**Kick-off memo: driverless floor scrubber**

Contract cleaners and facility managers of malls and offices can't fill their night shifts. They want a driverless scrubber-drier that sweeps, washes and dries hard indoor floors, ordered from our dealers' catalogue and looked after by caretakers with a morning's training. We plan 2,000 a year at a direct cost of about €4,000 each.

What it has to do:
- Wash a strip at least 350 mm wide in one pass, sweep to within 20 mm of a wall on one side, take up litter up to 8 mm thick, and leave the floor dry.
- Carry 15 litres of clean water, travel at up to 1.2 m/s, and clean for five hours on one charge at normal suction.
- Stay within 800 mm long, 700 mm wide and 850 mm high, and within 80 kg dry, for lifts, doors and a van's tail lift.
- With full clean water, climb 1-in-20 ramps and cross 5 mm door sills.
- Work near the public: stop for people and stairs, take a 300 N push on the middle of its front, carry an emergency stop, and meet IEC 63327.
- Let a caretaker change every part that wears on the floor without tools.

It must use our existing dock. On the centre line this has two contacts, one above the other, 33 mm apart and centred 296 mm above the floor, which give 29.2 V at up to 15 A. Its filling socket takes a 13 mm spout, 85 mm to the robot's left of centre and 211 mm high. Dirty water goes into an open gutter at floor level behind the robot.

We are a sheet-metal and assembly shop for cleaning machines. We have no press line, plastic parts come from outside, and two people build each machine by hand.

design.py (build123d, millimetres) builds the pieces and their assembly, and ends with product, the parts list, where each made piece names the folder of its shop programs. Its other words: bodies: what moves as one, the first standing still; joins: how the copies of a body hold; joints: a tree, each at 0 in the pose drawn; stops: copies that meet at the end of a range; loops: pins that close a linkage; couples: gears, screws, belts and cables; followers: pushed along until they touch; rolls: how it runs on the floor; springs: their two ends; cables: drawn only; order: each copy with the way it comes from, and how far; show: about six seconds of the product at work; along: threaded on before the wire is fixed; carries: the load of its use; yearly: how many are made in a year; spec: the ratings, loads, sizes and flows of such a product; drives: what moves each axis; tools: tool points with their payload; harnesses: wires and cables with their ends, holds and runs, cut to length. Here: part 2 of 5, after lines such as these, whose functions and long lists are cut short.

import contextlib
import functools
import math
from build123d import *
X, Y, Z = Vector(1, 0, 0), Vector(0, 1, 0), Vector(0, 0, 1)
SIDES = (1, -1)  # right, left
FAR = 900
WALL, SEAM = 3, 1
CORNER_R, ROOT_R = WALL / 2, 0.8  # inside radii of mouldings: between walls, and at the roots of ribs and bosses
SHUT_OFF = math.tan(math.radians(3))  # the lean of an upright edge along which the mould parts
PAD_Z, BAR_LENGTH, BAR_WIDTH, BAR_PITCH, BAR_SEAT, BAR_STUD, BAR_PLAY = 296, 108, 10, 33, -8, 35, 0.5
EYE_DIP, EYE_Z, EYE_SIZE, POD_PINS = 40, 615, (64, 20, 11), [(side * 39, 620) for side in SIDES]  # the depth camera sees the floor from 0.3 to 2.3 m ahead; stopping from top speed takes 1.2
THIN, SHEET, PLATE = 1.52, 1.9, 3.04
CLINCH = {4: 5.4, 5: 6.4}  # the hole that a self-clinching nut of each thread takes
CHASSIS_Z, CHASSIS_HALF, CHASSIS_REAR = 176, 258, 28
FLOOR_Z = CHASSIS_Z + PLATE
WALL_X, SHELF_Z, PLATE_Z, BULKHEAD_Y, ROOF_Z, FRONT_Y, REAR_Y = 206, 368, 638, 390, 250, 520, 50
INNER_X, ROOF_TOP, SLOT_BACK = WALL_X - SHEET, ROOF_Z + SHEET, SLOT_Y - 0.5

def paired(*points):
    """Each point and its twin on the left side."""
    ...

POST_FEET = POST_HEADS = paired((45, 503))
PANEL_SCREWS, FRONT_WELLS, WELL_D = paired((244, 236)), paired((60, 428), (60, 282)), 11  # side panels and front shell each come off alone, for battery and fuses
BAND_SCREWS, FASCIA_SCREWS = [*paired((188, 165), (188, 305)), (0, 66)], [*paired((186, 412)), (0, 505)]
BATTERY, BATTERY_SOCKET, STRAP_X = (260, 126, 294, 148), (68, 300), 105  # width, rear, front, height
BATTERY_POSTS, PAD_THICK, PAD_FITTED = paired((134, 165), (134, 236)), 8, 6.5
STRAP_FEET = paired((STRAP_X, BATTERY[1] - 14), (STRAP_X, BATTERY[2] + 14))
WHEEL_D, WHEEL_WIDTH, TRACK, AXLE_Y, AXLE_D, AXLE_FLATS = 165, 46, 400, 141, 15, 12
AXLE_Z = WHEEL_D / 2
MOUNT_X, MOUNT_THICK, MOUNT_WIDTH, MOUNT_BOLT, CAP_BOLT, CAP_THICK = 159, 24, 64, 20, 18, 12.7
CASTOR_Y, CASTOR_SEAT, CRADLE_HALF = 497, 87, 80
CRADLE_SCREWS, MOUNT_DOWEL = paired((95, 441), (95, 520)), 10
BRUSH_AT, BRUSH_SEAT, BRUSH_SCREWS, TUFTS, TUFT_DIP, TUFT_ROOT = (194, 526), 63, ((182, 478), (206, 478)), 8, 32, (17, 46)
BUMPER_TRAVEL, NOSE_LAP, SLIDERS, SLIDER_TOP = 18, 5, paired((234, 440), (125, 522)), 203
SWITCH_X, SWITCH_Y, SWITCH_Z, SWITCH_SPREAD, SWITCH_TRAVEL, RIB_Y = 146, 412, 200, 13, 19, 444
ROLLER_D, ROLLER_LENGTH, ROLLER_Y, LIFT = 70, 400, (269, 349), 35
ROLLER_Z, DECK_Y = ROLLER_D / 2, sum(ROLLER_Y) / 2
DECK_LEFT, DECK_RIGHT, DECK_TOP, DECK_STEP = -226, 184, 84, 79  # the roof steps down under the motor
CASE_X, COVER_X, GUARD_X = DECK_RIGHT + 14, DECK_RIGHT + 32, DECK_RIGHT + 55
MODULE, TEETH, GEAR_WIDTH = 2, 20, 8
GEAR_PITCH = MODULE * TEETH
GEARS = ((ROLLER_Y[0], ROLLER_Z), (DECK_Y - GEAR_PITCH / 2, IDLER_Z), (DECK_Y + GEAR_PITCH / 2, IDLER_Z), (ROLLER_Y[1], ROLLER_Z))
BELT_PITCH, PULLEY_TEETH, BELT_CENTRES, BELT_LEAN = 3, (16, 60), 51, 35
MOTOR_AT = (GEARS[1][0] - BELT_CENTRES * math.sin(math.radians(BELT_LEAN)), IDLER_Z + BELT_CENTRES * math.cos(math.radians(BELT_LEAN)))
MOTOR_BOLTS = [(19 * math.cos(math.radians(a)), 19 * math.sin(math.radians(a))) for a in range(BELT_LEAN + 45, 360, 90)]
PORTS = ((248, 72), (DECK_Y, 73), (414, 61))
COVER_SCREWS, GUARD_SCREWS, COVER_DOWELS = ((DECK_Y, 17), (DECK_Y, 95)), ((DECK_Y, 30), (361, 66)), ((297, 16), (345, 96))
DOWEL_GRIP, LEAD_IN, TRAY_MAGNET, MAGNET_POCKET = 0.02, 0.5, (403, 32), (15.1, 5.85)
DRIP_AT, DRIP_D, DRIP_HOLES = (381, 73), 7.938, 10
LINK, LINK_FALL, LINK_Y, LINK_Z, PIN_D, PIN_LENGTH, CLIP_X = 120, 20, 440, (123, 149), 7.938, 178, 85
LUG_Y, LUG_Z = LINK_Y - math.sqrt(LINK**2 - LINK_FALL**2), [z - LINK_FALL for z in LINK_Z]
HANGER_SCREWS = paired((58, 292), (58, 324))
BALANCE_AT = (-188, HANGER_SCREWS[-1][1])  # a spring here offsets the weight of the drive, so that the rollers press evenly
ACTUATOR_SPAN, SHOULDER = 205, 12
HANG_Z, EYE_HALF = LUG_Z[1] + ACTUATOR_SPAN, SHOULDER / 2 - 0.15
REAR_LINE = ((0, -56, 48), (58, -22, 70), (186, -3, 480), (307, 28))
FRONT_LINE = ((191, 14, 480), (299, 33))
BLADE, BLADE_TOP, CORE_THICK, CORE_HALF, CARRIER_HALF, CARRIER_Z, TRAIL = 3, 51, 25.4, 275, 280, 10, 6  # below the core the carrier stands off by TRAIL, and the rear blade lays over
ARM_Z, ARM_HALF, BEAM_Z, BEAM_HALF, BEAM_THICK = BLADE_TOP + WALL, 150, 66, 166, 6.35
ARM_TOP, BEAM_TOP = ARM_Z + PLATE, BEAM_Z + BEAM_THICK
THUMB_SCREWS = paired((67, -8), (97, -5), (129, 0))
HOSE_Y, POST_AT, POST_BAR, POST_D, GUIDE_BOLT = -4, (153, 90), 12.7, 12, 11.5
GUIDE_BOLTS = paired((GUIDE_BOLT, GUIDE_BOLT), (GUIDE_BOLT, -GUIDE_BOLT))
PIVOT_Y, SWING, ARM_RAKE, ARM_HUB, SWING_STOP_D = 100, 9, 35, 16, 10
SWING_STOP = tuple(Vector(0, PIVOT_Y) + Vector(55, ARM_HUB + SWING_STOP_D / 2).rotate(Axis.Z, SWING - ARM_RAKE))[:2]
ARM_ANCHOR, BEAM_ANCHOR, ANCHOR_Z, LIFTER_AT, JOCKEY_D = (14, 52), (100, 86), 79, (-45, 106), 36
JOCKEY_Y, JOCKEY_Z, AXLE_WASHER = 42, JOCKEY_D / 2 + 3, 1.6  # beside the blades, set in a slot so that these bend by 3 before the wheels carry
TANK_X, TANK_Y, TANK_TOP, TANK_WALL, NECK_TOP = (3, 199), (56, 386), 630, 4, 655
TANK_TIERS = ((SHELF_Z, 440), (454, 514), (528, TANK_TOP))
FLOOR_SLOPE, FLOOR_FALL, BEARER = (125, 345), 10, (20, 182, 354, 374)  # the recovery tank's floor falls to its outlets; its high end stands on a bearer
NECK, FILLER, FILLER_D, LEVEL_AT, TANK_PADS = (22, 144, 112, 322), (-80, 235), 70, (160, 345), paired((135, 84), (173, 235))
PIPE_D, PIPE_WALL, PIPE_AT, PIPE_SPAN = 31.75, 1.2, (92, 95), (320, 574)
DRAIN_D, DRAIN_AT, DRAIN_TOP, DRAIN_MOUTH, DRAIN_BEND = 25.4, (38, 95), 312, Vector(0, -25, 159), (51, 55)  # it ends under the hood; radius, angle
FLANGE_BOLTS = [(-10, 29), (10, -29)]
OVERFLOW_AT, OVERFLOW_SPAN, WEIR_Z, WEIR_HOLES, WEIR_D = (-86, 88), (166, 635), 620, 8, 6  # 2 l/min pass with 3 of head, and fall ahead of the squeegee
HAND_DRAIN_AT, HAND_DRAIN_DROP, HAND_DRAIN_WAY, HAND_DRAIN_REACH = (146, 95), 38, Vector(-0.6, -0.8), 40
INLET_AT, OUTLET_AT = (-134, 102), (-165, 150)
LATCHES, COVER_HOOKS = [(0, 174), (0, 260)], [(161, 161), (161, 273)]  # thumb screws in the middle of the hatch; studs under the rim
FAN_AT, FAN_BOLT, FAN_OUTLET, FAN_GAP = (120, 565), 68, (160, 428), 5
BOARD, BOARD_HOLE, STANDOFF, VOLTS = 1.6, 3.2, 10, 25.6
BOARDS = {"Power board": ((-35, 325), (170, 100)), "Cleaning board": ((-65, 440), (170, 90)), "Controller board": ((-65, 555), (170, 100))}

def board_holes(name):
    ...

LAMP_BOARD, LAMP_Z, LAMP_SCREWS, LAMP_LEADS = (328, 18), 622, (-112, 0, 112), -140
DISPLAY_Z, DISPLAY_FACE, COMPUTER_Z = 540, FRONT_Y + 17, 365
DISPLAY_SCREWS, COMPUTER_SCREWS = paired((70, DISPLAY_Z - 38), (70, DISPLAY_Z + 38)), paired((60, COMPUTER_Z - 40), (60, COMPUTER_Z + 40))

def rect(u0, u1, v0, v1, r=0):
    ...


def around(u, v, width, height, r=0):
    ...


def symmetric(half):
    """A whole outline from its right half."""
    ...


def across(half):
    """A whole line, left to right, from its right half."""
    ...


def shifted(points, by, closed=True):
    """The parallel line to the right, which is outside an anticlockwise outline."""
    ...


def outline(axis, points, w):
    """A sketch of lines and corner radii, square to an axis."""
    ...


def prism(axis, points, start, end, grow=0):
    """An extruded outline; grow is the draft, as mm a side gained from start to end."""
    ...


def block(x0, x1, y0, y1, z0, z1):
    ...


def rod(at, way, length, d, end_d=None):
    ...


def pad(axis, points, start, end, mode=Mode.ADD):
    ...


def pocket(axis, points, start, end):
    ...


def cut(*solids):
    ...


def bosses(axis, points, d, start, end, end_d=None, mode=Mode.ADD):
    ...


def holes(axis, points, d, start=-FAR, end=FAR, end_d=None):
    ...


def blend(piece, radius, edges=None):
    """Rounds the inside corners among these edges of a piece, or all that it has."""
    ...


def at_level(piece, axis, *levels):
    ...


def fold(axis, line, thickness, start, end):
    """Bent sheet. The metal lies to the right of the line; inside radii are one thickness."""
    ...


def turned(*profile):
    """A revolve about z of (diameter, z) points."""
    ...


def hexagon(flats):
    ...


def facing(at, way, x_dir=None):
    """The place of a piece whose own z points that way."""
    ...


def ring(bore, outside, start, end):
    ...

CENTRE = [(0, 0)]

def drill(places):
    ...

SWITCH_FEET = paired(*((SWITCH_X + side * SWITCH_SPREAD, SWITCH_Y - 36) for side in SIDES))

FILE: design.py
def make_front_post():
    with BuildPart() as post:
        fold("X", [(494, PLATE_Z - SHEET), (FRONT_Y, PLATE_Z - SHEET), (FRONT_Y, ROOF_TOP), (494, ROOF_TOP)], SHEET, -84, 84)
        holes("Z", POST_FEET, 4.5, ROOF_Z, 300)
        holes("Z", POST_HEADS, CLINCH[4], 600, PLATE_Z)
        holes("Z", FASCIA_SCREWS[-1:], 9, 600, PLATE_Z)
        for points, d in ((DISPLAY_SCREWS + COMPUTER_SCREWS, 4.5), (FRONT_WELLS, CLINCH[4]), ([(0, EYE_Z)], 22), ([(0, DISPLAY_Z)], 60)):
            holes("Y", points, d)
    return post.part


STRAP_BAR, STRAP_BEND = (25.4, 1.5), 3
STRAP_LOW, STRAP_HIGH = FLOOR_Z + STRAP_BAR[1] / 2, FLOOR_Z + BATTERY[3] + PAD_FITTED + STRAP_BAR[1] / 2
STRAP_LINE = [(BATTERY[1] - 22, STRAP_LOW), (BATTERY[1] - 1, STRAP_LOW, STRAP_BEND), (BATTERY[1] - 1, STRAP_HIGH, STRAP_BEND),
              (BATTERY[2] + 1, STRAP_HIGH, STRAP_BEND), (BATTERY[2] + 1, STRAP_LOW, STRAP_BEND), (BATTERY[2] + 22, STRAP_LOW)]


def make_battery_strap():
    width, thickness = STRAP_BAR
    with BuildPart() as strap:
        pad("X", shifted(STRAP_LINE, thickness / 2, False) + shifted(STRAP_LINE, -thickness / 2, False)[::-1], -width / 2, width / 2)
        holes("Z", [(0, y) for _, y in STRAP_FEET[::2]], 5.5)
    return strap.part


def make_actuator_bracket():
    top = SHELF_Z - SHEET - HANG_Z
    with BuildPart() as bracket:
        fold("Y", [(SHOULDER / 2, -10), (SHOULDER / 2, top), (36, top)], PLATE, -18, 18)
        holes("X", CENTRE, 6.4)
    return bracket.part


def make_castor_cradle():
    inside, seat = CRADLE_HALF - PLATE, CASTOR_SEAT + PLATE
    with BuildPart() as cradle:
        fold("Y", across([(inside, seat), (inside, CHASSIS_Z), (104, CHASSIS_Z)]), PLATE, LINK_Y - 10, CASTOR_Y + 34)
        holes("Z", [(0, CASTOR_Y)], 10.5)
        holes("Z", CRADLE_SCREWS, 5.5)
        holes("X", [(LINK_Y, z) for z in LINK_Z], 8.2)
    return cradle.part


MOUNT_TOP, MOUNT_FOOT, MOUNT_WINDOW = CHASSIS_Z - AXLE_Z, 0.3 - AXLE_FLATS / 2, (45, 34)
MOUNT_OUTLINE = symmetric([(27, MOUNT_FOOT, 2), (MOUNT_WIDTH / 2, MOUNT_TOP, 2)])
AXLE_SEAT = AXLE_D + 0.1


def make_wheel_mount():
    with BuildPart() as mount:
        pad("Z", MOUNT_OUTLINE, -MOUNT_THICK / 2, MOUNT_THICK / 2)
        pocket("Z", around(0, 0, AXLE_SEAT, AXLE_FLATS), -FAR, FAR)
        holes("Z", [(0, MOUNT_WINDOW[0])], MOUNT_WINDOW[1])
        holes("Y", paired((MOUNT_BOLT, 0)), 8, MOUNT_TOP, MOUNT_TOP - 21)
        holes("Y", paired((MOUNT_DOWEL, 0)), 5 - DOWEL_GRIP, MOUNT_TOP, MOUNT_TOP - 12)
        holes("Y", paired((CAP_BOLT, 0)), 6, MOUNT_FOOT, MOUNT_FOOT + 17)
    return mount.part


CAP_SIZE = (25.4, 56)


def make_axle_cap():
    with BuildPart() as cap:
        with BuildSketch():
            Rectangle(*CAP_SIZE)
            with GridLocations(0, 2 * CAP_BOLT, 1, 2):
                Circle(3.3, mode=Mode.SUBTRACT)
        extrude(amount=-CAP_THICK)
    return cap.part


BRUSH_BOLTS = [(BRUSH_AT[0] + 14 * math.cos(math.radians(a)), BRUSH_AT[1] + 14 * math.sin(math.radians(a))) for a in range(45, 360, 90)]


def make_brush_bracket():
    x, y = BRUSH_AT
    with BuildPart() as bracket:
        fold("X", [(y - 57, CHASSIS_Z), (y - 30, CHASSIS_Z), (y - 30, BRUSH_SEAT), (y + 19, BRUSH_SEAT)], PLATE, x - 21, x + 21)
        holes("Z", BRUSH_SCREWS, 4.5)
        holes("Z", [BRUSH_AT], 22.2)
        holes("Z", BRUSH_BOLTS, 3.2)
    return bracket.part


HUB_PROFILE = ((52, 33), (54, 34), (54, 49), (52, 50), (26, 50), (26, 56.5), (25, 57))
TUFT_PLACES = [Rot(0, 0, 360 * (k + 0.3) / TUFTS) * Pos(TUFT_ROOT[0], 0, TUFT_ROOT[1]) * Rot(0, 90 + TUFT_DIP, 0) for k in range(TUFTS)]
HUB_SEAT, HUB_WEB = 43, 4  # level of the motor shaft's end, and the web under it that a thumb screw clamps


def make_brush_hub():
    with BuildPart() as hub:
        turned((0, 33), *HUB_PROFILE, (0, 57))
        cut(*(place * rod((0, 0, 0), Z, 20, 5) for place in TUFT_PLACES))
        cut(rod((0, 0, HUB_SEAT), Z, 20, 8.1) & block(-9, 3.05, -9, 9, 0, 99))  # the shaft's flat drives it
        holes("Z", CENTRE, 3.4, 0, HUB_SEAT)
        holes("Z", CENTRE, 18, 0, HUB_SEAT - HUB_WEB)
    return hub.part


SLIDER_PROFILE = ((9.4, CHASSIS_Z - 0.5), (10, CHASSIS_Z), (10, FLOOR_Z + 0.05), (15, FLOOR_Z + 0.05), (15, SLIDER_TOP - 0.5), (14, SLIDER_TOP))


def make_bumper_slider():
    with BuildPart() as slider:
        turned((4.5, SLIDER_PROFILE[0][1]), *SLIDER_PROFILE, (4.5, SLIDER_TOP))
    return slider.part


def make_switch_bracket():
    with BuildPart() as bracket:
        fold("X", [(-44, FLOOR_Z + SHEET), (-SHEET, FLOOR_Z + SHEET), (-SHEET, SWITCH_Z + 12)], SHEET, -25, 25)
        holes("Z", paired((SWITCH_SPREAD, SWITCH_FEET[0][1] - SWITCH_Y)), 4.5)
        holes("Y", [(-SWITCH_SPREAD, SWITCH_Z)], 12.2)
        holes("Y", [(SWITCH_SPREAD, SWITCH_Z)], CLINCH[4])
    return bracket.part


# ---------------------------------------------------------------- roller deck
CHAMBER_LINE = [(229, 14), (229, DECK_STEP, 16), (270, DECK_STEP, 5), (280, DECK_TOP, 8), (390, DECK_TOP, 20), (423, 66, 6), (423, 14, 4), (398, 14)]  # with the deck sunk, litter of 8 still passes the front lip


def make_chamber():
    """The hood over both rollers, with the rail for the litter tray"""
    with BuildPart() as chamber:
        pad("X", CHAMBER_LINE + shifted(CHAMBER_LINE, WALL, False)[::-1], DECK_LEFT, DECK_RIGHT)
        bosses("X", PORTS, 10, DECK_LEFT, DECK_RIGHT)
        for (y, z), roof in zip(PORTS, (DECK_STEP, DECK_TOP)):
            pad("X", [(y - 4, z - 3), (y + 4, z - 3), (y + 8, roof - 2), (y - 8, roof - 2)], DECK_LEFT, DECK_RIGHT)
        for _, y in HANGER_SCREWS[::2]:  # ribs that take the hanger's screws
            pad("X", rect(y - 5, y + 5, DECK_TOP - 7.5, DECK_TOP - 2), DECK_LEFT, DECK_RIGHT)
        pad("X", rect(414, 421, 58, 64), DECK_LEFT, DECK_RIGHT)
        pad("X", rect(413, 421, 49, 51.5), DECK_LEFT, DECK_RIGHT)
        pad("X", rect(413, 415, 45, 50), DECK_LEFT, DECK_RIGHT)
        holes("X", PORTS, 4.2)
        holes("X", PORTS[:1], 5, DECK_LEFT, DECK_LEFT + 12)
        holes("X", PORTS[1:], 5 - DOWEL_GRIP, DECK_LEFT, DECK_LEFT + 12)
        holes("X", PORTS, 5, DECK_RIGHT, DECK_RIGHT - 15)
        holes("Z", [*HANGER_SCREWS, BALANCE_AT], 5)
    return chamber.part


DRIVE_OUTLINE = [(229, 9, 6), (423, 9, 6), (423, 68, 6), (352, 104, 20), (288, 138, 10), (229, 138, 10)]
COVER_OUTLINE = [(241, 9, 10), (377, 9, 10), (377, 56, 10), (350, 102, 8), (280, 102, 10), (241, 58, 14)]
MOTOR_SCREWS = [(MOTOR_AT[0] + u, MOTOR_AT[1] + v) for u, v in MOTOR_BOLTS]
MOTOR_HOLE = 26.5  # the motor shifts 0.75 each way to set the belt
GEAR_ROOM, BEARING_SEAT, COVER_SEAT = 47, 28.01, 19.01


def lead_in(points, d, mouth, way):
    """A chamfer at the mouth of seats that run up (1) or down (-1) from it."""
    holes("Z", points, d + 2 * LEAD_IN, mouth, mouth + way * LEAD_IN, d)


def make_drive_plate():
    """Built on its inner face: x and y are the robot's y and z"""
    thick = CASE_X - DECK_RIGHT
    with BuildPart() as plate:
        pad("Z", DRIVE_OUTLINE, 0, thick)
        holes("Z", GEARS, BEARING_SEAT, thick, thick - 8)  # seats of 6001 bearings, 28 H7: each shaft slides in with its gear and bearings
        holes("Z", GEARS[1:3], 22, thick, thick - 9)
        holes("Z", GEARS[::3], 22)  # seats of the lip seals
        lead_in(GEARS, BEARING_SEAT, thick, -1)
        lead_in(GEARS[::3], 22, thick - 8, -1)
        holes("Z", PORTS, 9.5, thick, thick - 6)
        holes("Z", [TRAY_MAGNET], MAGNET_POCKET[0], 0, MAGNET_POCKET[1])
        for points, d in (([*PORTS, *MOTOR_SCREWS], 5.5), ([MOTOR_AT], MOTOR_HOLE), (COVER_SCREWS + GUARD_SCREWS, 4), (COVER_DOWELS, 4 - DOWEL_GRIP), ([DRIP_AT], 8)):
            holes("Z", points, d)
    return plate.part


def make_gear_cover():
    """Built on the face that meets the drive plate"""
    thick = COVER_X - CASE_X
    with BuildPart() as cover:
        pad("Z", COVER_OUTLINE, 0, thick)
        for gear in GEARS:
            holes("Z", [gear], GEAR_ROOM, 0, 10)
        holes("Z", GEARS, COVER_SEAT, 0, 16)  # seats of 698 bearings, 19 H7: the cover slides on and off
        lead_in(GEARS, COVER_SEAT, 10, 1)
        holes("Z", GEARS, 14, 0, 16.5)
        holes("Z", COVER_SCREWS, 8, thick, thick - 5)
        for points, d in ((GEARS[1:2], 9), (COVER_SCREWS + GUARD_SCREWS, 4.5), (COVER_DOWELS, 4.1)):
            holes("Z", points, d)
    return cover.part


GEAR_HUB, GEAR_TIP, BACKLASH, KEY, KEYWAY = 17, GEAR_PITCH + 2 * MODULE, 0.2, 4, (4.06, 7.8)  # keyway: width D10, and reach from the axis
GEAR_BLANK = ((GEAR_HUB, 0), (GEAR_HUB, 1), (GEAR_TIP, 1), (GEAR_TIP, 1 + GEAR_WIDTH), (GEAR_HUB, 1 + GEAR_WIDTH), (GEAR_HUB, 9.7))


def make_gear():
    """Module 2, 20 teeth, 20 degrees"""
    pitch = GEAR_PITCH / 2
    base, root, tip = pitch * math.cos(math.radians(20)), pitch - 1.25 * MODULE, pitch + MODULE + 0.5

    def involute(r):
        return math.tan(math.acos(base / r)) - math.acos(base / r)

    def flank(r, side):
        a = (math.pi * MODULE / 2 + BACKLASH) / GEAR_PITCH + involute(max(r, base)) - involute(pitch)
        return r * math.cos(a), side * r * math.sin(a)

    with BuildPart() as gear:
        turned((12, 0), *GEAR_BLANK, (12, GEAR_BLANK[-1][1]))
        with BuildSketch(mode=Mode.PRIVATE) as gap:
            with BuildLine():
                for side in SIDES:
                    ThreePointArc(flank(base, side), flank(pitch + 0.3, side), flank(tip, side))
                Polyline(flank(base, 1), flank(root, 1), flank(root, -1), flank(base, -1))
                Line(flank(tip, 1), flank(tip, -1))
            make_face()
        with BuildSketch():
            with PolarLocations(0, TEETH):
                add(gap.sketch)
        extrude(amount=10, mode=Mode.SUBTRACT)
        pocket("Z", rect(0, KEYWAY[1], -KEYWAY[0] / 2, KEYWAY[0] / 2), 0, 10)  # keyway to DIN 6885
    return gear.part


# Shafts, from the drive plate's outer face: 12 in the 6001 and the gear, 8 in the 698
TIGHT = 0.009  # inside m5, at 12 and at 8
SHAFTS = {name: ((tip, start), (12 + TIGHT, start + nose), (12 + TIGHT, 9.7), (11.4, 10), (8 + TIGHT, 10), (8 + TIGHT, end - 0.5), (7, end))
          for name, start, end, tip, nose in (("roller", -39, 16, 5, 7), ("idler", -8, 16, 11, 0.5), ("input", -8, 39, 11, 0.5))}  # a roller finds its shaft by the long cone
DOG_AT, KEY_SEAT, FLAT, FLAT_SPAN = -25, (1, 9, 3.5), 3.5, (32, 38)


def shaft(kind):
    with BuildPart() as piece:
        turned((0, SHAFTS[kind][0][1]), *SHAFTS[kind], (0, SHAFTS[kind][-1][1]))
        pocket("X", rect(-KEY / 2, KEY / 2, *KEY_SEAT[:2], KEY / 2), KEY_SEAT[2], 7)
        if kind == "roller":
            holes("X", [(0, DOG_AT)], 4 - DOWEL_GRIP)
        if kind == "input":
            pocket("X", rect(-5, 5, *FLAT_SPAN), FLAT, 7)  # for the pulley's set screw
    return piece.part


def make_roller_shaft():
    return shaft("roller")


def make_idler_shaft():
    return shaft("idler")


def make_input_shaft():
    return shaft("input")


BELT_PLACE, GUARD_WALL = facing((0, *GEARS[1]), X, Y) * Rot(0, 0, BELT_LEAN), 2


def round_pulleys(large, small):
    """An outline with these radii round the driven pulley, at the origin, and the motor's."""
    lean = math.asin((large - small) / BELT_CENTRES)
    return symmetric([(large * math.tan(math.pi / 4 + lean / 2), -large, large), (small * math.tan(math.pi / 4 - lean / 2), BELT_CENTRES + small, small)])


def guard_cup(out):
    return BELT_PLACE * prism("Z", round_pulleys(33 + out, 24 + out), GUARD_X + out, CASE_X + 0.3, 0.7)


def guard_step(top):
    return prism("X", shifted(COVER_OUTLINE, 0.3), top, CASE_X, SHUT_OFF * (top - CASE_X))


def make_belt_guard():
    """Closed all round, down to the gear cover and the drive plate"""
    with BuildPart() as guard:
        add(guard_cup(GUARD_WALL))
        fillet(at_level(guard, Axis.X, GUARD_X + GUARD_WALL), 1.5 * GUARD_WALL)
        pad("X", [(296, 23, 4), (316, 23, 6), (372, 62, 6), (360, 78, 6), (296, 92)], COVER_X, COVER_X + GUARD_WALL)
        cut(guard_cup(0))
        cut(guard_step(COVER_X))
        blend(guard, GUARD_WALL / 2, at_level(guard, Axis.X, GUARD_X, COVER_X + GUARD_WALL))
        holes("X", GUARD_SCREWS, 4.5)
    return guard.part


def make_end_plate():
    with BuildPart() as plate:
        pad("X", [(204, 24, 3), (317, 24, 3), (328, 54, 2), (336, 54, 2), (342, 24, 3), (368, 24, 3), (376, 54, 4), (423, 54, 3), (423, 68, 3), (390, DECK_TOP + 2, 10), (204, DECK_TOP + 2, 6), (204, 37), (211, 37, 2), (211, 31, 2), (204, 31)], DECK_LEFT - PLATE, DECK_LEFT)
        holes("X", [(y, ROLLER_Z) for y in ROLLER_Y], 4.5)
        holes("X", [(294, ROLLER_Z), (306, ROLLER_Z), PORTS[0]], 5.5)
        holes("X", PORTS[1:], 5.2)
        holes("X", [DRIP_AT], 8.3)
    return plate.part


def make_latch_wheel():
    with BuildPart() as wheel:
        with BuildSketch():
            Circle(32)
            Circle(2.5, mode=Mode.SUBTRACT)
            with GridLocations(36, 0, 2, 1):  # finger holes
                Circle(9, mode=Mode.SUBTRACT)
        extrude(amount=PLATE)
    return wheel.part


STUB_PROFILE, CAP_PROFILE = ((15, 0), (15, 6), (12 + TIGHT, 6), (12 + TIGHT, 13.5), (11, 14)), ((42, 2), (42, 4.7), (34, 4.7), (34, 17), (32, 18))
CAP_BORE = ((27.9, 2), (27.9, 14), (22, 14), (22, 15.5))  # press seat of a 6001 bearing


def make_idler_stub():
    with BuildPart() as stub:
        turned((4, 0), *STUB_PROFILE, (4, 14))
    return stub.part


def make_idler_cap():
    with BuildPart() as cap:
        turned(*CAP_PROFILE, (0, 18), (0, 15.5), *CAP_BORE[::-1])
        lead_in(CENTRE, *CAP_BORE[0], 1)
    return cap.part


TRAY = rect(DECK_LEFT - 24, DECK_RIGHT - 1, 388, 419.4, 3)  # a finger hooks into the end that stands out
TRAY_Z, TRAY_DRAFT, TRAY_DRAINS = (17.1, 48.5), 0.018, [(x, 394.5) for x in range(DECK_LEFT + 25, DECK_RIGHT, 40)]
TRAY_NOTCH = [(412.5, 44.5), (415.6, 44.5), (415.9, TRAY_Z[1]), (412.2, TRAY_Z[1])]  # passes the rail's lip
KEEPER = Plane((DECK_RIGHT - 1 - TRAY_DRAFT * (TRAY_Z[1] - TRAY_MAGNET[1]), *TRAY_MAGNET), Y, (1, 0, -TRAY_DRAFT))  # seat of the bolt that the magnet holds


def make_litter_tray(drilled=True):
    low, top = TRAY_Z
    with BuildPart() as tray:
        add(prism("Z", TRAY, top, low, TRAY_DRAFT * (low - top)))
        cut(prism("Z", shifted(TRAY, -2), top, low + 2, TRAY_DRAFT * (low + 2 - top)))
        pocket("X", TRAY_NOTCH, 0, DECK_RIGHT)
        holes("Z", TRAY_DRAINS, 3, low, low + 2)  # water runs out, litter stays
        if drilled:
            drill([(KEEPER.origin, -KEEPER.z_dir, 6.4)])
    return tray.part


DRIP_X = [DECK_LEFT + 25 + k * ROLLER_LENGTH / DRIP_HOLES for k in range(DRIP_HOLES)]
DRIP_SPAN = (DECK_LEFT - PLATE, CASE_X + 12)


def make_drip_bar():
    with BuildPart() as bar:
        bosses("X", [DRIP_AT], DRIP_D, *DRIP_SPAN)
        holes("X", [DRIP_AT], DRIP_D - 2)
        holes("Z", [(x, DRIP_AT[0]) for x in DRIP_X], 1.2, 0, DRIP_AT[1])
    return bar.part


def make_deck_hanger():
    inside, seat = CRADLE_HALF - PLATE, DECK_TOP + PLATE
    with BuildPart() as hanger:
        fold("Y", across([(inside, seat), (inside, LUG_Z[1] + 9)]), PLATE, 284, 340)
        pocket("X", [(280, 100), (LUG_Y - 10, LUG_Z[1] + 10), (280, LUG_Z[1] + 10)], -FAR, FAR)
        holes("X", [(LUG_Y, z) for z in LUG_Z], 8.2)
        holes("Z", HANGER_SCREWS, 5.5)
    return hanger.part


def make_lift_lug():
    """Backs the link pins beside the actuator's eye. It is welded with the pins in place."""
    seat = DECK_TOP + PLATE
    with BuildPart() as lug:
        fold("Y", [(36, seat), (EYE_HALF + 1, seat), (EYE_HALF + 1, LUG_Z[1] + 9)], PLATE, LUG_Y - 12, LUG_Y + 12)
        holes("X", [(LUG_Y, z) for z in LUG_Z], 8.2)
    return lug.part


SEAT_THICK = 2
SEAT_PROFILE = ((42, 0), (42, SEAT_THICK), (34.6, SEAT_THICK), (34.6, 6), (32.6, 7))


def make_spring_seat():
    return bushing(SEAT_PROFILE, 5.5)


YOKE_X, YOKE_SWING = CRADLE_HALF + 1.5, [-2.5, 17]  # degrees over the actuator's stroke


def make_lift_yoke():
    """Two links and the web that ties them; its front pin is the x axis."""
    out = YOKE_X + SHEET
    with BuildPart() as yoke:
        fold("Y", across([(out, 15), (out, -9)]), SHEET, -LINK + 36, -36)
        for side in SIDES:
            pad("X", rect(-LINK - 9, 9, -9, 9, 9), side * YOKE_X, side * out)
        holes("X", [(0, 0), (-LINK, 0)], 10)
    return yoke.part


def make_link_pin():
    end, groove = PIN_LENGTH / 2, ((PIN_D, CLIP_X), (6, CLIP_X), (6, CLIP_X + 0.8), (PIN_D, CLIP_X + 0.8))  # groove for DIN 6799 6
    half = (*groove, (PIN_D, end - 0.5), (PIN_D - 1, end), (0, end))
    with BuildPart() as pin:
        turned(*((d, -z) for d, z in half[::-1]), *half)
    return pin.part


# ---------------------------------------------------------------- squeegee
def blade_line(half, out, width=None):
    """A line parallel to one face of the core, so far to the rear of it, cut off at a half width."""
    line = shifted(across(half), out, False)
    if width:
        (x0, y0, _), (x1, y1, _) = line[-2:]
        y = y0 + (y1 - y0) * (width - x0) / (x1 - x0)
        line = [(-width, y), *line[1:-1], (width, y)]
    return line


def squeegee_plan(out, width, trail=0):
    return blade_line(REAR_LINE, out + trail, width) + blade_line(FRONT_LINE, -out, width)[::-1]


def on_blade(half, x, end):
    """The point of the core's rear (end -1) or front (end 1) face at x, and the way that it looks."""
    line = across(half)
    a, b = next((Vector(*a[:2]), Vector(*b[:2])) for a, b in zip(line, line[1:]) if a[0] <= x <= b[0])
    return a + (b - a) * ((x - a.X) / (b.X - a.X)), Z.cross(b - a).normalized() * end


PEG_Z, PEG_HOLE, PEG_DEPTH = 38, 3.9, 5.5
BLADE_PEGS = {end: [(at + Z * PEG_Z, way) for at, way in (on_blade(half, side * x, end) for x in places for side in SIDES)] for end, half, places in ((-1, REAR_LINE, (112, 225)), (1, FRONT_LINE, (45, 250)))}


def make_rear_blade():
    with BuildPart() as blade:
        pad("Z", blade_line(REAR_LINE, BLADE) + blade_line(REAR_LINE, 0)[::-1], 0, BLADE_TOP)
        cut(*(rod(at, way, BLADE, 4.1) for at, way in BLADE_PEGS[-1]))
    return blade.part


def make_front_blade():
    with BuildPart() as blade:
        pad("Z", blade_line(FRONT_LINE, 0) + blade_line(FRONT_LINE, -BLADE)[::-1], 0, BLADE_TOP)
        cut(*(rod(at, way, BLADE, 4.1) for at, way in BLADE_PEGS[1]))
        for x in range(-120, 121, 48):  # notches that let the water in
            pocket("Y", around(x, 0, 6, 14), 0, 40)
    return blade.part


SUCTION_BORE = 27


def make_squeegee_core():
    with BuildPart() as core:
        pad("Z", squeegee_plan(0, CORE_HALF), BLADE_TOP - CORE_THICK, BLADE_TOP)
        holes("Z", [(0, HOSE_Y)], SUCTION_BORE)
        holes("Z", THUMB_SCREWS, 4, BLADE_TOP, BLADE_TOP - 13)
        cut(*(rod(at, -way, PEG_DEPTH, PEG_HOLE) for at, way in BLADE_PEGS[-1] + BLADE_PEGS[1]))
    return core.part


SPIGOT_TOP, CARRIER_R = 70, 1.3  # the blades' upper corners bed into this inside radius

def carrier_body(out, width, top):
    """It pinches the blades on the core, and flares to the rear below it."""
    rows = ((top, 0, 0), (BLADE_TOP - CORE_THICK, 0.3, 0), (CARRIER_Z, 0.55, TRAIL))
    return Solid.make_loft([outline("Z", squeegee_plan(out + draft, width + draft, trail), z).outer_wire() for z, draft, trail in rows], ruled=True)


def carrier_span():
    """All that lies between its open ends."""
    return prism("Y", symmetric([(CARRIER_HALF + SHUT_OFF * (PEG_Z - z), z) for z in (0, SPIGOT_TOP)]), -FAR, FAR)


def make_squeegee_carrier():
    with BuildPart() as carrier:
        add(carrier_body(BLADE + 2.4, CARRIER_HALF + 3, ARM_Z) & carrier_span())
        cut(carrier_body(BLADE - 0.2, CARRIER_HALF + 5, BLADE_TOP))
        blend(carrier, CARRIER_R, at_level(carrier, Axis.Z, BLADE_TOP))
        bosses("Z", [(0, HOSE_Y)], 32, ARM_Z, SPIGOT_TOP, 31.4)
        blend(carrier, ROOT_R, at_level(carrier, Axis.Z, ARM_Z))
        holes("Z", [(0, HOSE_Y)], SUCTION_BORE, BLADE_TOP, SPIGOT_TOP, SUCTION_BORE - 0.6)
        holes("Z", THUMB_SCREWS, 4.5)
    return carrier.part


def make_squeegee_arm():
    rake, front = math.radians(ARM_RAKE), JOCKEY_Y + 14
    apex = PIVOT_Y + ARM_HUB / math.cos(rake)
    with BuildPart() as arm:
        pad("Z", symmetric([(26, 24, 12), (30, -22, 5), (ARM_HALF - 8, -8, 5), (ARM_HALF - 8, front), ((apex - front) / math.tan(rake), front, 10), (0, apex, ARM_HUB)]), ARM_Z, ARM_TOP)
        fold("Y", across([(ARM_HALF, ARM_TOP), (ARM_HALF, 11)]), PLATE, JOCKEY_Y - 14, front)  # ears for the jockey wheels
        pocket("X", around(JOCKEY_Y, JOCKEY_Z, 6.4, 10, 3), -FAR, FAR)
        holes("Z", paired(ARM_ANCHOR), 4.5)
        for x, y in THUMB_SCREWS:  # open to the rear: a caught tip pulls the squeegee off the arm at about 110 N
            pocket("Z", rect(x - 2.25, x + 2.25, y - 30, y + 2.25, 2.25), ARM_Z, ARM_TOP)
        holes("Z", [(0, PIVOT_Y)], 8.2)
    return arm.part


def make_squeegee_beam():
    x, y = LIFTER_AT
    with BuildPart() as beam:
        pad("Z", rect(-BEAM_HALF, BEAM_HALF, POST_AT[1] - 21, POST_AT[1] + 15, 5), BEAM_Z, BEAM_TOP)
        pad("Z", rect(x - 18, 22, POST_AT[1], y + 27, 8), BEAM_Z, BEAM_TOP)
        for points, d in ((paired(POST_AT), 5.5), (paired(SWING_STOP), 6.4), (paired(BEAM_ANCHOR), 4.5), ([(0, PIVOT_Y)], 20.2)):
            holes("Z", points, d)
    return beam.part


def make_beam_lug():
    x, y = LIFTER_AT
    with BuildPart() as lug:
        fold("X", [(y + 24, BEAM_TOP), (y + SHOULDER / 2, BEAM_TOP), (y + SHOULDER / 2, LUG_Z[1] + 9)], PLATE, x - 14, x + 14)
        holes("Y", [(x, LUG_Z[1])], 6.4)
    return lug.part


# The pivot stands on the arm's top: 42 of reamed bronze with 0.03 of play let the arm tip by 0.04 degrees
PIVOT_COLLAR, PIVOT_LENGTH, PIVOT_STUD, BUSH_THREAD = 4, 42, 14, (20, 1.5)
PIVOT_SHOULDER, BUSH_FOOT = PIVOT_COLLAR + PIVOT_LENGTH + 0.15, ARM_TOP + PIVOT_COLLAR + 0.05 - BEAM_Z
PIVOT_PROFILE = ((6.4, -PIVOT_STUD), (8, 0.8 - PIVOT_STUD), (8, 0), (25, 0), (25, PIVOT_COLLAR), (11.97, PIVOT_COLLAR), (11.97, PIVOT_SHOULDER - 0.4), (11.2, PIVOT_SHOULDER), (8, PIVOT_SHOULDER),
                 (8, PIVOT_SHOULDER + PIVOT_STUD - 0.8), (6.4, PIVOT_SHOULDER + PIVOT_STUD))
BUSH_PROFILE = ((28, BUSH_FOOT), (28, 0), (20, 0), (20, 18), (17.5, 19.25), (17.5, BUSH_FOOT + PIVOT_LENGTH - 0.5), (16.5, BUSH_FOOT + PIVOT_LENGTH))
POST_LENGTH, POST_FIT = 195, POST_D - 0.01  # h6
POST_PROFILE = ((POST_FIT - 1, 0), (POST_FIT, 0.5), (POST_FIT, POST_LENGTH - 1), (POST_FIT - 2, POST_LENGTH))


def bushing(profile, bore):
    with BuildPart() as piece:
        turned((bore, profile[0][1]), *profile, (bore, profile[-1][1]))
    return piece.part


def make_pivot_pin():
    return bushing(PIVOT_PROFILE, 0)


def make_pivot_bush():
    return bushing(BUSH_PROFILE, 12)


JOCKEY_HEX, JOCKEY_STUD = 4, 12.5  # thickness of the axle's hexagon, and length of its M6 thread


def make_jockey_axle():
    """Its thread passes the arm's ear, and its other end is tapped for a thumb screw."""
    end = JOCKEY_HEX + SHOULDER
    with BuildPart() as axle:
        turned((0, -JOCKEY_STUD), (5, -JOCKEY_STUD), (6, 0.5 - JOCKEY_STUD), (6, 0), (10, 0), (10, end), (0, end))
        pad("Z", hexagon(17), 0, JOCKEY_HEX)
        holes("Z", CENTRE, 4, end, end - 12)
    return axle.part


GUIDE_LENGTH, GUIDE_FLANGE, LINER = 80, 6, (14, 15)  # a plain liner in each end: its outside diameter and length
GUIDE_PROFILE = ((43, 0), (43, GUIDE_FLANGE), (22, GUIDE_FLANGE), (22, GUIDE_LENGTH - 0.5), (21, GUIDE_LENGTH))


def make_guide_bush():
    with BuildPart() as bush:
        add(bushing(GUIDE_PROFILE, LINER[0]))
        holes("Z", GUIDE_BOLTS, 4.5)
    return bush.part


def make_guide_post():
    with BuildPart() as post:
        turned((0, 0), *POST_PROFILE, (0, POST_PROFILE[-1][1]))
        holes("Z", CENTRE, 5, 0, 12)
    return post.part


# ---------------------------------------------------------------- water and air
def tank_body(side, inset):
    """A tank with two stiffening waists and its neck, or the room so far inside it."""
    (x0, x1), (y0, y1) = TANK_X, TANK_Y
    ground = [(side * x, y, r) for x, y, r in ((x0, y0, 16), (x1, y0, 36), (x1, y1, 16), (x0, y1, 16))][::side]
    neck = rect(*NECK, 25) if side > 0 else around(*FILLER, FILLER_D, FILLER_D, FILLER_D / 2)
    with BuildPart() as body:
        for low, high in TANK_TIERS:
            tier = prism("Z", shifted(ground, -inset), low + inset, high - inset)
            if side > 0 and low == SHELF_Z:
                floor = [(0, low), (FLOOR_SLOPE[0], low, 300), (FLOOR_SLOPE[1], low + FLOOR_FALL, 300), (FAR, low + FLOOR_FALL), (FAR, FAR), (0, FAR)]
                tier = (tier & prism("X", shifted(floor, -inset), 0, FAR)).solid()
            creases = tier.edges().filter_by(Axis.X).filter_by_position(Axis.Y, y0 + 20, y1 - 20)
            add(tier.fillet(10 - inset, tier.edges().filter_by(Axis.Z, reverse=True) - creases))
        pad("Z", shifted(ground, -inset - 2), SHELF_Z + 30, TANK_TOP - 20)
        pad("Z", shifted(neck, -inset), TANK_TOP - 20, NECK_TOP - inset)
        fillet(body.edges().group_by(Axis.Z)[-1], 6 - inset)
        fillet(body.faces().filter_by(Plane.XY).sort_by(Axis.Z)[-2].inner_wires()[0].edges(), 2 + inset)
    return body.part


MOUTH = shifted(rect(*NECK, 32), -18)
TANK_HOLES = {1: [*(((*at, SHELF_Z), Z, 40) for at in (PIPE_AT, DRAIN_AT, HAND_DRAIN_AT)), ((*LEVEL_AT, TANK_TOP), -Z, 20), ((FAN_AT[0], TANK_Y[1], FAN_AT[1]), -Y, 40)],
              -1: [((*INLET_AT, SHELF_Z), Z, 20), ((*OUTLET_AT, SHELF_Z), Z, 20), ((-LEVEL_AT[0], LEVEL_AT[1], TANK_TOP), -Z, 20), ((*FILLER, NECK_TOP), -Z, 50),
                   ((*OVERFLOW_AT, SHELF_Z), Z, 40), ((*OVERFLOW_AT, TANK_TOP), -Z, 40)]}


def tank(side):
    with BuildPart() as piece:
        add(tank_body(side, 0))
        cut(*(rod(at, way, TANK_WALL + 1, d) for at, way, d in TANK_HOLES[side]))
        cut(tank_body(side, TANK_WALL))
        if side > 0:
            pocket("Z", MOUTH, NECK_TOP - TANK_WALL - 1, NECK_TOP)
    return piece.part


def make_recovery_tank():
    return tank(1)


def make_clean_tank():
    return tank(-1)


GASKET_TOP, COVER_Z = NECK_TOP + 10, NECK_TOP + 6.5  # the foam is squeezed by 35%, more than the tank's height varies


def make_tank_gasket():
    with BuildPart() as gasket:
        pad("Z", shifted(rect(*NECK, 25), -2.5), NECK_TOP, GASKET_TOP)
        pocket("Z", shifted(rect(*NECK, 25), -13.5), NECK_TOP, GASKET_TOP)
    return gasket.part


COVER_TOP, COVER_RIB, EAR_WIDTH, COVER_POST, COVER_TILT = COVER_Z + WALL, 14, 44, 23, 15
HOOK_PROFILE = ((9, PLATE_Z), (10, PLATE_Z + 0.5), (10, COVER_TOP), (16, COVER_TOP), (18, COVER_TOP + 1), (18, COVER_TOP + 3))


def make_tank_cover():
    """Its forked tongues hook under two studs, and two captive thumb screws draw the other side down."""
    rib = shifted(rect(*NECK, 25), -6)
    with BuildPart() as cover:
        pad("Z", shifted(rect(*NECK, 25), 1), COVER_Z, COVER_TOP)
        add(prism("Z", rib, COVER_TOP, COVER_TOP + COVER_RIB, -0.25) - prism("Z", shifted(rib, -2.4), COVER_TOP, COVER_TOP + COVER_RIB, 0.25))
        for places, root, past in ((LATCHES, NECK[0] + 7, -10), (COVER_HOOKS, NECK[1] - 7, 5)):
            for x, y in places:
                pad("Z", rect(*sorted((root, x + past)), y - EAR_WIDTH / 2, y + EAR_WIDTH / 2, 4), COVER_Z, COVER_TOP)
                slope = prism("Y", [(root, COVER_TOP), (x, COVER_TOP), (x, COVER_TOP + 1), (root, COVER_TOP + COVER_RIB - 1)], 0, FAR)
                add([prism("Z", around(x, y + side * (EAR_WIDTH / 2 - 3), 100, 2.2), COVER_TOP, COVER_TOP + COVER_RIB, -0.25) & slope for side in SIDES])
        holes("Z", LATCHES, 4.5)
        for x, y in COVER_HOOKS:
            pocket("Z", [(x - 5.4, y - 5.2, 5), (x + 6, y - 7), (x + 6, y + 7), (x - 5.4, y + 5.2, 5)], COVER_Z, COVER_TOP)
    return cover.part


def make_cover_stud():
    with BuildPart() as stud:
        turned((0, PLATE_Z), *HOOK_PROFILE, (0, HOOK_PROFILE[-1][1]))
        holes("Z", CENTRE, 4, PLATE_Z, PLATE_Z + 9)
    return stud.part


TIE_ROD, TIE_THREAD = (SHELF_Z - 10, PLATE_Z + 9), 20


def make_tie_rod():
    """Between the tanks, it holds the top plate down on their gaskets."""
    return ring(0, 4, *TIE_ROD)


ELBOW, SPOUT, SPOUT_RISE = Pos(*PIPE_AT, PIPE_SPAN[1]), 75, 23  # the spout rises into the basket; its lip is 25 over the highest water
SPOUT_ROOT, SPOUT_WAY = Z * 15, Y.rotate(Axis.X, SPOUT_RISE)
BASKET, BASKET_Z, BASKET_TOP = rect(NECK[0] + 19, NECK[1] - 19, NECK[2] + 19, 236, 14), 560, COVER_Z - 1


def basket_body(inset):
    return prism("Z", shifted(BASKET, -inset), BASKET_TOP, BASKET_Z + inset, SHUT_OFF * (BASKET_Z + inset - BASKET_TOP))


def basket_inlet(more=0):
    """It closes round the spout to 1 a side, so the basket seats in one place and one way round."""
    y = BASKET[0][1] + 4
    z = (ELBOW.position + SPOUT_ROOT).Z + (y - PIPE_AT[1]) * math.tan(math.radians(SPOUT_RISE))
    return prism("Y", shifted(around(PIPE_AT[0], z, 33.5, 37.5, 16.75), more), y + 5, y - 45, 0.5)


def basket_slots():
    """They pass the air, and the water once the floor is choked."""
    (x0, y0, _), _, (x1, y1, _), _ = BASKET
    sides = [around(x, y, 8, 3) for x in (x0 + 4.3, x1 - 4.3) for y in range(y0 + 18, y1 - 16, 7)]
    front = [around(x, y1 - 4.3, 3, 8) for x in range(x0 + 21, x1 - 20, 7)]
    return [prism("Z", slot, BASKET_Z, BASKET_Z + 75, -0.7) for slot in sides + front]


def make_strainer_basket():
    with BuildPart() as basket:
        add(basket_body(0))
        add(prism("Z", BASKET, BASKET_TOP, NECK_TOP, 0.2))
        pad("Z", shifted(BASKET, 4.5), NECK_TOP, NECK_TOP + 2.6)
        cut(basket_body(2), basket_inlet())
        cut(*basket_slots())
        holes("Z", [(x, y) for x in range(59, 108, 8) for y in range(148, 221, 8)], 3, BASKET_Z, BASKET_Z + 2)
    return basket.part


def make_tank_bearer():
    with BuildPart() as bearer:
        pad("Z", rect(*BEARER, 4), SHELF_Z, SHELF_Z + FLOOR_FALL)
    return bearer.part


KERB, NECK_FOAM, OVERFLOW_FOAM = 10, 9, 6  # the top plate squeezes both foams by a third


def make_spill_kerb():
    """Round both tank mouths; what is spilt inside it runs down the overflow pipe."""
    line = symmetric([(16, 78, 6), (36, 62, 16), (132, 62, 16), (178, 98, 16), (178, 305, 16), (116, 368, 16)])
    with BuildPart() as kerb:
        pad("Z", line, PLATE_Z, PLATE_Z + KERB)
        pocket("Z", shifted(line, -KERB), PLATE_Z, PLATE_Z + KERB)
    return kerb.part


def make_neck_gasket():
    with BuildPart() as gasket:
        pad("Z", shifted(rect(*NECK, 25), 11.5), TANK_TOP, TANK_TOP + NECK_FOAM)
        pocket("Z", shifted(rect(*NECK, 25), 2), TANK_TOP, TANK_TOP + NECK_FOAM)
    return gasket.part


def make_filler_gasket():
    return ring(FILLER_D + 4, FILLER_D + 23, 0, NECK_FOAM)


def make_overflow_gasket():
    return ring(32, 45, 0, OVERFLOW_FOAM)


WEIR_WAYS = [X.rotate(Axis.Z, 360 * (k + 0.5) / WEIR_HOLES) for k in range(WEIR_HOLES)]


def make_overflow_pipe():
    """It stands right through the clean tank, which it vents, and its open top drains the top plate."""
    with BuildPart() as pipe:
        add(ring(PIPE_D - 2 * PIPE_WALL, PIPE_D, *OVERFLOW_SPAN))
        cut(*(rod(Z * WEIR_Z + way * 10, way, 10, WEIR_D) for way in WEIR_WAYS))
    return pipe.part


def make_tank_pad():
    """Holds the tanks down under the top plate, and the battery under its straps."""
    with BuildPart() as piece:
        with BuildSketch():
            RectangleRounded(30, 30, 4)
        extrude(amount=PAD_THICK)
    return piece.part


def make_suction_pipe():
    return ring(PIPE_D - 2 * PIPE_WALL, PIPE_D, *PIPE_SPAN)


def make_pipe_flange():
    """It lies under the tank shelf, on two studs."""
    with BuildPart() as flange:
        with BuildSketch(Plane.XY.offset(-SHEET)):
            Circle(25)
            SlotCenterPoint(CENTRE[0], FLANGE_BOLTS[0], 12)
            Circle(PIPE_D / 2 + 0.05, mode=Mode.SUBTRACT)
            with Locations(FLANGE_BOLTS):
                Circle(2.25, mode=Mode.SUBTRACT)
        extrude(amount=-PLATE)
    return flange.part


def drain_run():
    """The way to which the drain pipe bends, and its straights before and after the bend."""
    radius, angle = DRAIN_BEND[0], math.radians(DRAIN_BEND[1])
    aside = Vector(DRAIN_MOUTH.X, DRAIN_MOUTH.Y) - Vector(*DRAIN_AT)
    slant = (aside.length - radius * (1 - math.cos(angle))) / math.sin(angle)
    return aside.normalized(), DRAIN_TOP - DRAIN_MOUTH.Z - radius * math.sin(angle) - slant * math.cos(angle), slant


def make_drain_pipe():
    """It spouts rearward from under the hood, over the squeegee, into the dock's gutter or a floor drain."""
    toward, first, slant = drain_run()
    radius, angle = DRAIN_BEND
    with BuildPart() as pipe:
        with BuildLine(Plane((*DRAIN_AT, DRAIN_TOP), toward, Z.cross(toward))):
            Line((0, 0), (0, first))
            knee = CenterArc((radius, first), radius, 180, -angle)
            PolarLine(knee @ 1, slant, 90 - angle)
        with BuildSketch(Plane((*DRAIN_AT, DRAIN_TOP))):
            Circle(DRAIN_D / 2)
            Circle(DRAIN_D / 2 - PIPE_WALL, mode=Mode.SUBTRACT)
        sweep()
    return pipe.part


SILENCER = (50.8, 2, 240)  # diameter, wall, length


def make_silencer():
    return ring(SILENCER[0] - 2 * SILENCER[1], SILENCER[0], 0, SILENCER[2])


G_HALF = (20.955, 1.814)  # G1/2 to ISO 228
PORT_PROFILE = ((18.5, -17), (G_HALF[0], -15.8), (G_HALF[0], -3), (18.4, -3), (18.4, 0), (24, 0), (24, 2), (13, 2), (13, 13), (11, 15))


def make_fill_port():
    return bushing(PORT_PROFILE, 8)


def make_port_gasket():
    return ring(21, 32, 0, 2)


def make_fan_gasket():
    with BuildPart() as gasket:
        with BuildSketch() as blank:
            RegularPolygon(FAN_BOLT + 29, 3)
            fillet(blank.vertices(), 20)
            Circle(PIPE_D / 2 - 0.6, mode=Mode.SUBTRACT)  # it grips the float valve's spigot
            with PolarLocations(FAN_BOLT, 3):
                Circle(4, mode=Mode.SUBTRACT)
        extrude(amount=FAN_GAP + 1)
    return gasket.part


# ---------------------------------------------------------------- electrics
def make_charging_bar():
    with BuildPart() as bar:
        with BuildSketch():
            SlotOverall(BAR_LENGTH, BAR_WIDTH)
            with GridLocations(2 * BAR_STUD, 0, 2, 1):
                Circle(2, mode=Mode.SUBTRACT)
        extrude(amount=THIN)
    return bar.part


def main_board(name):
    """A bare board for six standoffs"""
    with BuildPart() as board:
        with BuildSketch():
            Rectangle(*BOARDS[name][1])
            with Locations(board_holes(name)):
                Circle(BOARD_HOLE / 2, mode=Mode.SUBTRACT)
        extrude(amount=BOARD)
    return board.part


BATTERY_PLUG = (-74, -28)


def make_power_board():
    with BuildPart() as board:
        add(main_board("Power board"))
        holes("Z", [(BATTERY_PLUG[0] + x, BATTERY_PLUG[1] - 6) for x in (-5.2, 10.9)], 3)  # pegs of the Mega-Fit header
    return board.part


def make_cleaning_board():
    return main_board("Cleaning board")


def make_controller_board():
    return main_board("Controller board")


def make_lamp_board():
    with BuildPart() as board:
        with BuildSketch():
            Rectangle(*LAMP_BOARD)
            with Locations(*((x, 0) for x in LAMP_SCREWS)):
                Circle(BOARD_HOLE / 2, mode=Mode.SUBTRACT)
        extrude(amount=BOARD)
    return board.part


# ---------------------------------------------------------------- bought units
CASTOR_D = 75  # wheel diameter
CASTOR_W = 62  # width over both wheels
CASTOR_WW = 21.5  # width of one wheel
CASTOR_H = 87  # height from the floor to the face that seats on the product
CASTOR_OFF = 26  # axle's distance from the swivel axis
CASTOR_RACE = 50  # diameter of the swivel's ball race
CASTOR_TOP = 9  # height of the swivel head
CASTOR_STEM = 10  # stem diameter
CASTOR_STEML = 15  # stem length above the collar
CASTOR_PIN = 14  # diameter of the king pin


def make_castor_mount():
    """Stem, upper race and king pin; the balls are left out"""
    return solid_of((0, -CASTOR_TOP - 2), (CASTOR_PIN + 5, -CASTOR_TOP - 2), (CASTOR_PIN + 5, -CASTOR_TOP), (CASTOR_PIN, -CASTOR_TOP), (CASTOR_PIN, -4), (CASTOR_RACE, -4), (CASTOR_RACE, 0, 2),
                    (CASTOR_STEM, 0), (CASTOR_STEM, CASTOR_STEML - 1), (CASTOR_STEM - 2, CASTOR_STEML), (0, CASTOR_STEML))


def make_castor_hood():
    """The lower race, with the steel leg between the wheels and their axle."""
    axle, gap = CASTOR_D / 2 - CASTOR_H, CASTOR_W - 2 * CASTOR_WW
    with BuildPart() as hood:
        bosses("Z", CENTRE, CASTOR_RACE, 0.03 - CASTOR_TOP, -4.03)
        pad("Y", [(-20, -5), (CASTOR_OFF - 12, axle - 12, 10), (CASTOR_OFF + 15, axle - 12, 10), (22, -5)], -3, 3)
        bosses("Y", [(CASTOR_OFF, axle)], 14, -gap / 2, gap / 2)
        bosses("Y", [(CASTOR_OFF, axle)], 8, 4 - CASTOR_W / 2, CASTOR_W / 2 - 4)
        for side in SIDES:
            bosses("Y", [(CASTOR_OFF, axle)], 13, side * (CASTOR_W / 2 - 4), side * (CASTOR_W / 2 - 1))
        holes("Z", CENTRE, CASTOR_PIN + 0.04, -CASTOR_TOP, 0)
        holes("Z", CENTRE, CASTOR_PIN + 6, -CASTOR_TOP - 3, 0.03 - CASTOR_TOP)
    return hood.part


def castor_wheel(side):
    """Its ball bearing is drawn as a bore"""
    inner, outer = CASTOR_W / 2 - CASTOR_WW + 0.1, CASTOR_W / 2
    wheel = solid_of((8.04, inner), (CASTOR_D, inner, 3), (CASTOR_D, outer, 3), (CASTOR_D - 18, outer), (CASTOR_D - 22, outer - 4.1), (8.04, outer - 4.1))
    return facing((CASTOR_OFF, 0, CASTOR_D / 2 - CASTOR_H), Y * side) * wheel


def make_castor_left_wheel():
    return castor_wheel(1)


def make_castor_right_wheel():
    return castor_wheel(-1)


STOP_D = 16  # threaded body in the hole
STOP_COLLAR = 27  # collar diameter
STOP_COLLAR_H = 14  # collar height
STOP_HEAD = 30  # mushroom head diameter
STOP_HEAD_H = 12  # head height
STOP_RISE = 33  # head's top above the panel
STOP_TRAVEL = 4  # travel to the latch
STOP_PANEL = 3  # panel thickness that it is drawn for
STOP_MAX_PANEL = 3.5  # thickest panel
STOP_NUT = 20  # fixing ring diameter
STOP_NUT_H = 4  # fixing ring height
STOP_DEEP = 28  # depth behind the panel's front, without spade tabs
STOP_BLOCK_W = 8.8  # width of one contact block
STOP_BLOCK_L = 17.8  # length of the contact blocks
STOP_BLOCKS = 2  # contact blocks side by side
STOP_TERM_W = 2.8  # spade tab's width
STOP_TERM_T = 0.5  # spade tab's thickness
STOP_TERM_L = 6  # spade tab's length


def make_stop_body():
    with BuildPart() as body:
        Cylinder(STOP_COLLAR / 2, STOP_COLLAR_H, align=(Align.CENTER, Align.CENTER, Align.MIN))
        fillet(body.edges().group_by(Axis.Z)[-1], 1.2)
        Cylinder(STOP_D / 2, STOP_MAX_PANEL + STOP_NUT_H + 2, rotation=(180, 0, 0), align=(Align.CENTER, Align.CENTER, Align.MIN))
        with Locations((0, 0, STOP_COLLAR_H)):
            Cylinder(0.41 * STOP_D + 0.15, 2 * STOP_TRAVEL + 2, mode=Mode.SUBTRACT)  # the head's stem slides here
    return body.part


def make_stop_head():
    with BuildPart() as head:
        with Locations((0, 0, STOP_RISE - STOP_HEAD_H / 2)):
            Cylinder(STOP_HEAD / 2, STOP_HEAD_H)
        fillet(head.edges().group_by(Axis.Z)[-1], 0.5 * STOP_HEAD_H)
        fillet(head.edges().group_by(Axis.Z)[0], 1.5)
        with Locations((0, 0, STOP_COLLAR_H - 0.8)):
            Cylinder(0.41 * STOP_D, STOP_RISE - STOP_COLLAR_H - 2, align=(Align.CENTER, Align.CENTER, Align.MIN))
        with BuildSketch(Plane.XY.offset(STOP_RISE)):  # arrows that show the way to turn
            for a in (0, 120, 240):
                SlotArc(CenterArc((0, 0), 0.19 * STOP_HEAD, a, 60), 0.035 * STOP_HEAD)
                with Locations(Location((0.19 * STOP_HEAD * math.cos(math.radians(a)), 0.19 * STOP_HEAD * math.sin(math.radians(a)), 0), (0, 0, a + 30))):
                    RegularPolygon(0.07 * STOP_HEAD, 3)
        extrude(amount=-0.7, mode=Mode.SUBTRACT)
    return head.part


def make_stop_nut():
    with BuildPart() as nut:
        with Locations((0, 0, -STOP_PANEL - STOP_NUT_H / 2)):
            Cylinder(STOP_NUT / 2, STOP_NUT_H)
            with PolarLocations(STOP_NUT / 2, 12):
                Cylinder(0.05 * STOP_NUT, STOP_NUT_H, mode=Mode.SUBTRACT)
            Cylinder(STOP_D / 2, STOP_NUT_H, mode=Mode.SUBTRACT)
    return nut.part


def make_stop_contacts():
    top = -STOP_MAX_PANEL - STOP_NUT_H - 2
    with BuildPart() as contacts:
        with Locations((0, 0, top - 3)):
            Box(STOP_COLLAR, STOP_COLLAR, 6)  # coupling on the body's end
        fillet(contacts.edges().filter_by(Axis.Z), 2)
        with Locations((0, 0, (top - 6 - STOP_DEEP) / 2)):
            with GridLocations(STOP_BLOCK_W, 0, STOP_BLOCKS, 1):
                Box(STOP_BLOCK_W - 0.3, STOP_BLOCK_L, STOP_DEEP + top - 6)
        with Locations((0, 0, -STOP_DEEP - STOP_TERM_L / 2)):
            with GridLocations(STOP_BLOCK_W, STOP_BLOCK_L - 1.6 * STOP_TERM_W, STOP_BLOCKS, 2):
                Box(STOP_TERM_W, STOP_TERM_T, STOP_TERM_L)
    return contacts.part


SWEEPER_D = 36  # gearbox diameter
SWEEPER_MOTOR = 35.8  # motor diameter
SWEEPER_GEAR = 33  # gearbox length
SWEEPER_CAN = 57  # motor length behind it
SWEEPER_SHAFT = 8  # shaft diameter
SWEEPER_FLAT = 7  # shaft thickness at the flat
SWEEPER_CUT = 15  # length of the flat
SWEEPER_E = 20  # shaft length from the front face
SWEEPER_BOSS = 22  # centring boss diameter
SWEEPER_BH = 2.5  # centring boss height
SWEEPER_PCD = 28  # bolt circle
SWEEPER_N = 4  # tapped holes
SWEEPER_MS = 3  # thread of the holes
SWEEPER_DEEP = 7  # depth of the holes


def make_sweeper_gearbox():
    with BuildPart() as box:
        with Locations((0, 0, -SWEEPER_GEAR / 2)):
            Cylinder(SWEEPER_D / 2, SWEEPER_GEAR)
        chamfer(box.edges(), 0.4)
        with BuildSketch(Plane.XY.offset(-SWEEPER_DEEP - 1), Plane.XY.offset(2 - SWEEPER_GEAR)):
            Circle(SWEEPER_D / 2)
            Circle(SWEEPER_D / 2 - 0.4, mode=Mode.SUBTRACT)
        extrude(amount=0.5, mode=Mode.SUBTRACT)  # joints of front cover, ring gear and motor flange
        with Locations((0, 0, SWEEPER_BH / 2)):
            Cylinder(SWEEPER_BOSS / 2, SWEEPER_BH)
        with PolarLocations(SWEEPER_PCD / 2, SWEEPER_N, 45):
            Cylinder(SWEEPER_MS / 2, 2 * SWEEPER_DEEP, mode=Mode.SUBTRACT)
        Cylinder(SWEEPER_SHAFT / 2 + 0.1, 2 * SWEEPER_DEEP, mode=Mode.SUBTRACT)
    return box.part


def make_sweeper_motor():
    end = -SWEEPER_GEAR - SWEEPER_CAN
    with BuildPart() as motor:
        with Locations((0, 0, end + SWEEPER_CAN / 2)):
            Cylinder(SWEEPER_MOTOR / 2, SWEEPER_CAN)
        fillet(motor.edges().group_by(Axis.Z)[0], SWEEPER_MOTOR * 0.03)
        with Locations((0, 0, end + SWEEPER_CAN * 0.45)):
            Cylinder(SWEEPER_MOTOR / 2 + 0.08, SWEEPER_CAN * 0.6)  # flux ring rolled round the can
        with Locations((0, 0, end - 1)):
            Cylinder(SWEEPER_MOTOR * 0.16, 2)  # rear bearing
        with Locations((SWEEPER_MOTOR * 0.33, 0, end - 2.5), (-SWEEPER_MOTOR * 0.33, 0, end - 2.5)):
            Box(0.5, SWEEPER_MOTOR * 0.09, 7)  # terminals
    return motor.part


def make_sweeper_shaft():
    with BuildPart() as shaft:
        with Locations((0, 0, (SWEEPER_E - SWEEPER_DEEP) / 2)):
            Cylinder(SWEEPER_SHAFT / 2, SWEEPER_E + SWEEPER_DEEP)
        chamfer(shaft.edges().group_by(Axis.Z)[-1], 0.4)
        with Locations((SWEEPER_FLAT, 0, SWEEPER_E - SWEEPER_CUT / 2)):
            Box(SWEEPER_SHAFT, SWEEPER_SHAFT, SWEEPER_CUT, mode=Mode.SUBTRACT)  # the flat
        holes("Z", CENTRE, 3, SWEEPER_E, SWEEPER_E - 10)  # for the brush's thumb screw
    return shaft.part


def solid_of(*profile):
    with BuildPart() as piece:
        turned(*profile)
    return piece.part


def make_hub_stator():
    with BuildPart() as stator:
        turned((0, -62), (AXLE_D - 1, -62), (AXLE_D, -61.5), (AXLE_D, -14), (112, -14), (112, 14), (AXLE_D, 14), (AXLE_D, 20), (0, 20))
        for side in SIDES:
            pocket("Z", around(0, side * (AXLE_FLATS / 2 + 2), 20, 4), -62, -27)
    return stator.part


def make_hub_rotor():
    half, bore = WHEEL_WIDTH / 2, AXLE_D + 0.06
    with BuildPart() as rotor:
        turned((bore, -half), (40, -half), (60, -19), (132, -19), (132, 19), (60, 19), (40, half), (0, half), (0, 20.1), (bore, 20.1), (bore, 14.1), (113, 14.1), (113, -14.1), (bore, -14.1))
        bosses("Z", [tuple((X * 58).rotate(Axis.Z, a))[:2] for a in range(20, 360, 60)], 8, 19, 21.5)  # screws of its cover
    return rotor.part
